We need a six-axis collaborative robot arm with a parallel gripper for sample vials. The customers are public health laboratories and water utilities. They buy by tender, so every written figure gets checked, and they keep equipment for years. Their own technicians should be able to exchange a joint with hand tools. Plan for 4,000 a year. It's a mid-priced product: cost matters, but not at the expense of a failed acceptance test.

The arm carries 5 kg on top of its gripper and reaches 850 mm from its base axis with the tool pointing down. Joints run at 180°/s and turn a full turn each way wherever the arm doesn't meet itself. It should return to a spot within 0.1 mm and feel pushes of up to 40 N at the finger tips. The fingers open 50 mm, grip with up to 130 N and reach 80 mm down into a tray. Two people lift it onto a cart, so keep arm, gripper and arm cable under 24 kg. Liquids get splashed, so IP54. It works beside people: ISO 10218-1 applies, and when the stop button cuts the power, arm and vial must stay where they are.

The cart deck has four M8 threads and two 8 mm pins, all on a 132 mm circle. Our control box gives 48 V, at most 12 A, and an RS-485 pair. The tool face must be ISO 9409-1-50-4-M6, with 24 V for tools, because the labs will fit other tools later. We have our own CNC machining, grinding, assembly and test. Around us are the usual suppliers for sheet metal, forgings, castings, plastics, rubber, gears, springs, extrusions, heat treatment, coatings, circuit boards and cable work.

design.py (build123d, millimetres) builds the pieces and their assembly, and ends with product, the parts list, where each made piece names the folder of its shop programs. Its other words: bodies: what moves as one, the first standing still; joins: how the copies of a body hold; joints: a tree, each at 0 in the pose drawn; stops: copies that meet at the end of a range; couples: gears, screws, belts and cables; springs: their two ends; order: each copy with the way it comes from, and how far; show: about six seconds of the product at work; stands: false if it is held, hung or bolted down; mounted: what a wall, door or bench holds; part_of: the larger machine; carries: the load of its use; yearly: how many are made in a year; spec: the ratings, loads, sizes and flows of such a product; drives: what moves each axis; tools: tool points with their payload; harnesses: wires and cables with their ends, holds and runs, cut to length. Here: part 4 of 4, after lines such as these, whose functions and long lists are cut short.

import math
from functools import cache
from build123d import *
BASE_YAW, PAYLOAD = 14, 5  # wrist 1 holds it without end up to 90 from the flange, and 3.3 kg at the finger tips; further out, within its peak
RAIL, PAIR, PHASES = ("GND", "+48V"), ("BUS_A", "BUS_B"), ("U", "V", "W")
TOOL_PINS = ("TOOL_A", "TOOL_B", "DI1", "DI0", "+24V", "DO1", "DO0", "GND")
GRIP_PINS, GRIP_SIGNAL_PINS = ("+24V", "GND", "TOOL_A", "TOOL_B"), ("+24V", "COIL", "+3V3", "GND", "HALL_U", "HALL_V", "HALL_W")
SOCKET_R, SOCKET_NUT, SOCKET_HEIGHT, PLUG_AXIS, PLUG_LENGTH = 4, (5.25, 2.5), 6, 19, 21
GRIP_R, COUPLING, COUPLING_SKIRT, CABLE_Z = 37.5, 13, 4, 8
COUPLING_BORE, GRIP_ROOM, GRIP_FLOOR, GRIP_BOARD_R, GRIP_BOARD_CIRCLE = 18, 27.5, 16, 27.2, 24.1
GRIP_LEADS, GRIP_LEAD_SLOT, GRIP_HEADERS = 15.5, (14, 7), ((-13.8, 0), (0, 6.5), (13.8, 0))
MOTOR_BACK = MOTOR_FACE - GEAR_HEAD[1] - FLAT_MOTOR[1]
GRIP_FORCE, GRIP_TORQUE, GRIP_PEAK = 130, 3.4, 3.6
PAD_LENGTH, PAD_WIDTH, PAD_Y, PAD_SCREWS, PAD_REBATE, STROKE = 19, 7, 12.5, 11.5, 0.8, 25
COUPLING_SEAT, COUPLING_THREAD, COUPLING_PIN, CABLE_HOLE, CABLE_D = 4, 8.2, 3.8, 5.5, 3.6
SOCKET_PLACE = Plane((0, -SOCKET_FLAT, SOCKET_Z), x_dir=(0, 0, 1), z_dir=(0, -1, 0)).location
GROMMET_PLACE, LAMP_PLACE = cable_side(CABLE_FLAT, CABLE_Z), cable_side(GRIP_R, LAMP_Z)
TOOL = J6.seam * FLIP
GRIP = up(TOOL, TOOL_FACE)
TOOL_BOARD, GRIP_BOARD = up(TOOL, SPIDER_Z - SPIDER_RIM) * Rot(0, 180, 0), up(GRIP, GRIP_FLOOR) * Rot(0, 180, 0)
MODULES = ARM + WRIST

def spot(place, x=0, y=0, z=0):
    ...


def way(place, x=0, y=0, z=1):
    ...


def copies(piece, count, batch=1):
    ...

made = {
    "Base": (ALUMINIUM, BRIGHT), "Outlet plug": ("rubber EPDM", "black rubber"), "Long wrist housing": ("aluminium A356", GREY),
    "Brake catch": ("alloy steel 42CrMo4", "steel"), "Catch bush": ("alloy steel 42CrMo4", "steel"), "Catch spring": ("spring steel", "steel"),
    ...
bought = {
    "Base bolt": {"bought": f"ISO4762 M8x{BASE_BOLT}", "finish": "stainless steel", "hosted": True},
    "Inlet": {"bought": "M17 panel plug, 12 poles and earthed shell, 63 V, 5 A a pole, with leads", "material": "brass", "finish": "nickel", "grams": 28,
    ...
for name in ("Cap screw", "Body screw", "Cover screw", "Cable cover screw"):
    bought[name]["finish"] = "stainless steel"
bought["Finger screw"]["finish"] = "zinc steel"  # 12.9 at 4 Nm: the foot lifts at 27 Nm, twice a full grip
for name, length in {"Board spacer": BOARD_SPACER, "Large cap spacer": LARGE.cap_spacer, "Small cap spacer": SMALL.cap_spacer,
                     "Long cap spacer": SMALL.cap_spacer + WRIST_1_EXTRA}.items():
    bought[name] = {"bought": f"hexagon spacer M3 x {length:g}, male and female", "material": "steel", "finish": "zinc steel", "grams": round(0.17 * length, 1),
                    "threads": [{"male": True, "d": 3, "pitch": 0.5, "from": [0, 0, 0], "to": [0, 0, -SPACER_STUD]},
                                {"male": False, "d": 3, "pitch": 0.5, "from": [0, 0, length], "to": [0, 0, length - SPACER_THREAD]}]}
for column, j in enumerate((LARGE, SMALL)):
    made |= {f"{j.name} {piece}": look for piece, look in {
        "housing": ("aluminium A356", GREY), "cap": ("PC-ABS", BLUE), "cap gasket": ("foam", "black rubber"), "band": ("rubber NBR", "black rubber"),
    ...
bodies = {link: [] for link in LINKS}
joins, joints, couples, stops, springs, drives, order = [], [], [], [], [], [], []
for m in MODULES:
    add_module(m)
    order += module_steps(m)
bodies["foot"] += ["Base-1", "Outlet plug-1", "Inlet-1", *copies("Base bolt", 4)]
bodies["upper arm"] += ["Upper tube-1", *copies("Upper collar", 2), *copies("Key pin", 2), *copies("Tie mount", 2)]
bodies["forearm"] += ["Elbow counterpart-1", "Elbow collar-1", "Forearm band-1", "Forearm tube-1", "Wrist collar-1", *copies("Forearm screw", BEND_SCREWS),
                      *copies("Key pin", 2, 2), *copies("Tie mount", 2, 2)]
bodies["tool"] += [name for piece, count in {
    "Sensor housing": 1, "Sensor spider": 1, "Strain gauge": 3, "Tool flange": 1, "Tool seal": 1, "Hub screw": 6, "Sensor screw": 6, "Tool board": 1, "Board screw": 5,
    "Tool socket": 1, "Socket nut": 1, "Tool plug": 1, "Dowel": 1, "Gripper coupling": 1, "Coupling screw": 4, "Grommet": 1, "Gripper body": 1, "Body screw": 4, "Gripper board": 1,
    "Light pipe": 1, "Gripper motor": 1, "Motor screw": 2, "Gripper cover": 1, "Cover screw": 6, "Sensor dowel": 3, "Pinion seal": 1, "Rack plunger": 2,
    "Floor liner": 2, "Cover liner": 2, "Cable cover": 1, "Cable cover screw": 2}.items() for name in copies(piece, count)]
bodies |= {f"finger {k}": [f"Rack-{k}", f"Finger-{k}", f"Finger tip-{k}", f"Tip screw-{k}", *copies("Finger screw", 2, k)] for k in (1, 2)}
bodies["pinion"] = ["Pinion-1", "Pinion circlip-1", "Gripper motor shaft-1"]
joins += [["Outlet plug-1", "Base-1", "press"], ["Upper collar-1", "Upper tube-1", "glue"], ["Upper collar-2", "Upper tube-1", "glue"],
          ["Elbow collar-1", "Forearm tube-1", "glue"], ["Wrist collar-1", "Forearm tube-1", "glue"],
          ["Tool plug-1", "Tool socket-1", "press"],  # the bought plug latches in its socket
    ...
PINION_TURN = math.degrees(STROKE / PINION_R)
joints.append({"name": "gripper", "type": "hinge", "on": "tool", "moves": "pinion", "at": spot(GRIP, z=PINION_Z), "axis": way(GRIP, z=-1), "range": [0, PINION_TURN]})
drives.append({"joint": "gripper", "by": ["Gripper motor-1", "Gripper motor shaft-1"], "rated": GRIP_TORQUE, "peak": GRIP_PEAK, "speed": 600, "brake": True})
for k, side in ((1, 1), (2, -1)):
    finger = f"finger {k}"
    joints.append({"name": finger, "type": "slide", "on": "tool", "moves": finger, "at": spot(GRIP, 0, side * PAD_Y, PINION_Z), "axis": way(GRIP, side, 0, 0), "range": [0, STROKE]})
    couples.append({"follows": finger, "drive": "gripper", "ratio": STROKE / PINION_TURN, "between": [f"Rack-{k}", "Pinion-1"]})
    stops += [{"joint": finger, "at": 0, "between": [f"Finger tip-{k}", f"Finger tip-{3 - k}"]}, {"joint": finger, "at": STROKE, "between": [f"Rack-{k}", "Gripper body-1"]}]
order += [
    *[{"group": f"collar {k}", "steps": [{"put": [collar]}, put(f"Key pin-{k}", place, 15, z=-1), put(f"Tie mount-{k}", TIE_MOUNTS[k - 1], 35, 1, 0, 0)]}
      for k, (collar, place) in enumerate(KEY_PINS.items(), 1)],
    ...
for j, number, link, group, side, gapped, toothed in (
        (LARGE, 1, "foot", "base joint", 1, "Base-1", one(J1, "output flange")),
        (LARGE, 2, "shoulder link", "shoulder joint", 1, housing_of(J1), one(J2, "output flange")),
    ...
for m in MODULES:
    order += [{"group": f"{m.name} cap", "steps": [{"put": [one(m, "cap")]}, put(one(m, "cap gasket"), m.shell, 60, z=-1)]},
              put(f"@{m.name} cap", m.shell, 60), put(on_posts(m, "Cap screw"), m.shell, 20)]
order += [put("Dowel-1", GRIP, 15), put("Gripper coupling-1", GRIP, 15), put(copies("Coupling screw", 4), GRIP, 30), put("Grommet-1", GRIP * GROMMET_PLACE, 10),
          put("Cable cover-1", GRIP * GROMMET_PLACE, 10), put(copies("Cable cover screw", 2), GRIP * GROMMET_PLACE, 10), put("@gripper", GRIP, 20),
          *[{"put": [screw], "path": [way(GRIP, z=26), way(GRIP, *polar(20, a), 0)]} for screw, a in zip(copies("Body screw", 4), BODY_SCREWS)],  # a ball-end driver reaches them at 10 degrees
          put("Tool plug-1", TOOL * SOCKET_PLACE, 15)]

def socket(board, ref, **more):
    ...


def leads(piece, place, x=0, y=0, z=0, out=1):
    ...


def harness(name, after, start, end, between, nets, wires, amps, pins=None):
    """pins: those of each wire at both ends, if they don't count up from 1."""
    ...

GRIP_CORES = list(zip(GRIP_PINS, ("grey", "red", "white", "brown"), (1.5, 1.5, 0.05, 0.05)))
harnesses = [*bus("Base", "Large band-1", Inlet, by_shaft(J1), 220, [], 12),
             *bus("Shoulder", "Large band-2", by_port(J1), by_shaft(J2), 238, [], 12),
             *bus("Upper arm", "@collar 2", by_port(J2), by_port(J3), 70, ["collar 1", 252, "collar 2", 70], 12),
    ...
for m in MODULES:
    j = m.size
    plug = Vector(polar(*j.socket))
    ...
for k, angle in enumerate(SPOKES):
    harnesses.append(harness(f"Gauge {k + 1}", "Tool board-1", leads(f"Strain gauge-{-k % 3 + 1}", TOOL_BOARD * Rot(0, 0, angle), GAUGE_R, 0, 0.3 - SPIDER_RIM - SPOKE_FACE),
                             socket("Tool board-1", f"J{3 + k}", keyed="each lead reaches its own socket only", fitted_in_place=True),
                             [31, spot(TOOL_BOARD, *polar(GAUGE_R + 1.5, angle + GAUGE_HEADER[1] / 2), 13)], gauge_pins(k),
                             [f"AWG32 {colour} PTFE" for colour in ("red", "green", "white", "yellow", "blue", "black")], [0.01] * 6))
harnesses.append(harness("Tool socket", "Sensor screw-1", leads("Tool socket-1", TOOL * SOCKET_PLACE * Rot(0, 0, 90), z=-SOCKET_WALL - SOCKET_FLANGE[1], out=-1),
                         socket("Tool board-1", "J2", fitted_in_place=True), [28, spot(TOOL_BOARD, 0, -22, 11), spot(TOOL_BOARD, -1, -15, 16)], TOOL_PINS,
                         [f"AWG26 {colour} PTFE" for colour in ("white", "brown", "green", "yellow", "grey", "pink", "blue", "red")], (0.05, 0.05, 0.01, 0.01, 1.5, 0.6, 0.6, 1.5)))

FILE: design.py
for name, ref, x, length, (to_x, to_y), nets, wires, amps in (
        ("Gripper sensors and brake", "J2", 2, 50, GRIP_HEADERS[1], GRIP_SIGNAL_PINS,
         [f"AWG28 {colour} PTFE" for colour in ("orange", "yellow", "brown", "green", "blue", "violet", "white")], (0.1, 0.1, *[0.01] * 5)),
        ("Gripper motor", "J3", -3, 47, GRIP_HEADERS[2], PHASES, [f"AWG24 {colour} PTFE" for colour in ("brown", "black", "grey")], [2.3] * 3)):
    points = [spot(GRIP_BOARD, -x, GRIP_LEADS), spot(GRIP_BOARD, (to_x - x) / 2, (to_y + GRIP_LEADS) / 2, 15)]
    harnesses.append(harness(name, "Gripper board-1", leads("Gripper motor-1", GRIP, x, GRIP_LEADS, MOTOR_BACK, -1), socket("Gripper board-1", ref),
                             [length, *points], nets, wires, amps))
harnesses.append({
    "name": "Gripper cable", "after": "Cable cover-1",
    "ends": {"plug": {"on": "Tool socket-1", "drawn": "Tool plug-1", "by": "M8 8", "at": spot(TOOL * SOCKET_PLACE, PLUG_LENGTH, 0, PLUG_AXIS), "out": way(TOOL)},
             "strip": {"by": "strip", "on": "Gripper coupling-1", "at": spot(GRIP, 0, -COUPLING_BORE, CABLE_Z), "along": way(GRIP, 0, 1, 0)}, "board": socket("Gripper board-1", "J1", fitted_in_place=True)},
    "holds": {"grommet": {"by": "Grommet-1", "at": spot(GRIP * GROMMET_PLACE, z=-2.5), "along": way(GRIP, 0, 1, 0)}},
    "runs": [["plug", 34, "grommet", 13.5, "strip", 50, spot(GRIP, 0, -8, 4), spot(GRIP, -3, -2, -2), spot(GRIP, 10, -1, -2), "board"]],
    "cables": [{"kind": "4x0.14 cable", "d": CABLE_D, "from": "plug", "to": "strip",
                "cores": [[net, str(TOOL_PINS.index(net) + 1), str(pin), colour, amps] for pin, (net, colour, amps) in enumerate(GRIP_CORES, 1)]}],
    "wires": [[net, f"strip.{pin}", f"board.{pin}", f"0.14 mm2 {colour}", amps] for pin, (net, colour, amps) in enumerate(GRIP_CORES, 1)]})

product = {
    "name": "Six-axis collaborative robot arm with vial gripper",
    "yearly": 4000,
    "pieces": {**{name: {"folder": name.lower().replace(" ", "_"), "material": material, "finish": finish} for name, (material, finish) in made.items()}, **bought},
    "bodies": bodies, "joins": joins, "joints": joints, "couples": couples, "stops": stops, "springs": springs, "drives": drives,
    "tools": [{"on": "Tool flange-1", "at": spot(GRIP), "payload_kg": PAYLOAD}],
    "carries": [{"on": ["Tool flange-1"], "newtons": round(9.81 * PAYLOAD)}],
    "harnesses": harnesses,
    "order": order,
    "show": [
        {"move": {"gripper": PINION_TURN}, "seconds": 0.5},
        {"move": {"shoulder": 8, "elbow": 18, "wrist 1": 26}, "seconds": 1},
        {"move": {"gripper": 120}, "seconds": 0.4},
        {"move": {"shoulder": -8, "elbow": -4, "wrist 1": -12}, "seconds": 0.9},
        {"move": {"base": 75, "shoulder": 25, "elbow": -35, "wrist 1": -10, "wrist 2": 60, "wrist 3": 180}, "seconds": 1.8},
        {"move": {"base": 0, "shoulder": 0, "elbow": 0, "wrist 1": 0, "wrist 2": 0, "wrist 3": 0}, "seconds": 1.8}],
    "stands": False, "mounted": ["Base-1", *copies("Base bolt", 4)], "part_of": "laboratory cart",
    "spec": {"grams": 21600,  # arm 20.6 kg with its 6 m cable, which is left out; gripper 1 kg
             "ip": 54,  # the gripper's stainless racks and pinion run in the open, outside its shaft seal
             "work": [{"drive": "gripper", "by": "motor", "out": "finger 1", "travel": STROKE, "newtons": GRIP_FORCE, "rated": 1000 * GRIP_TORQUE}],
             "loads": [{"joint": m.name, "newton_metres": m.size.peak} for m in MODULES],
             "volts": 48, "watts": 200, "mates": [["Tool flange-1", "PCD 50"], ["Base-1", "PCD 132"]]},
}
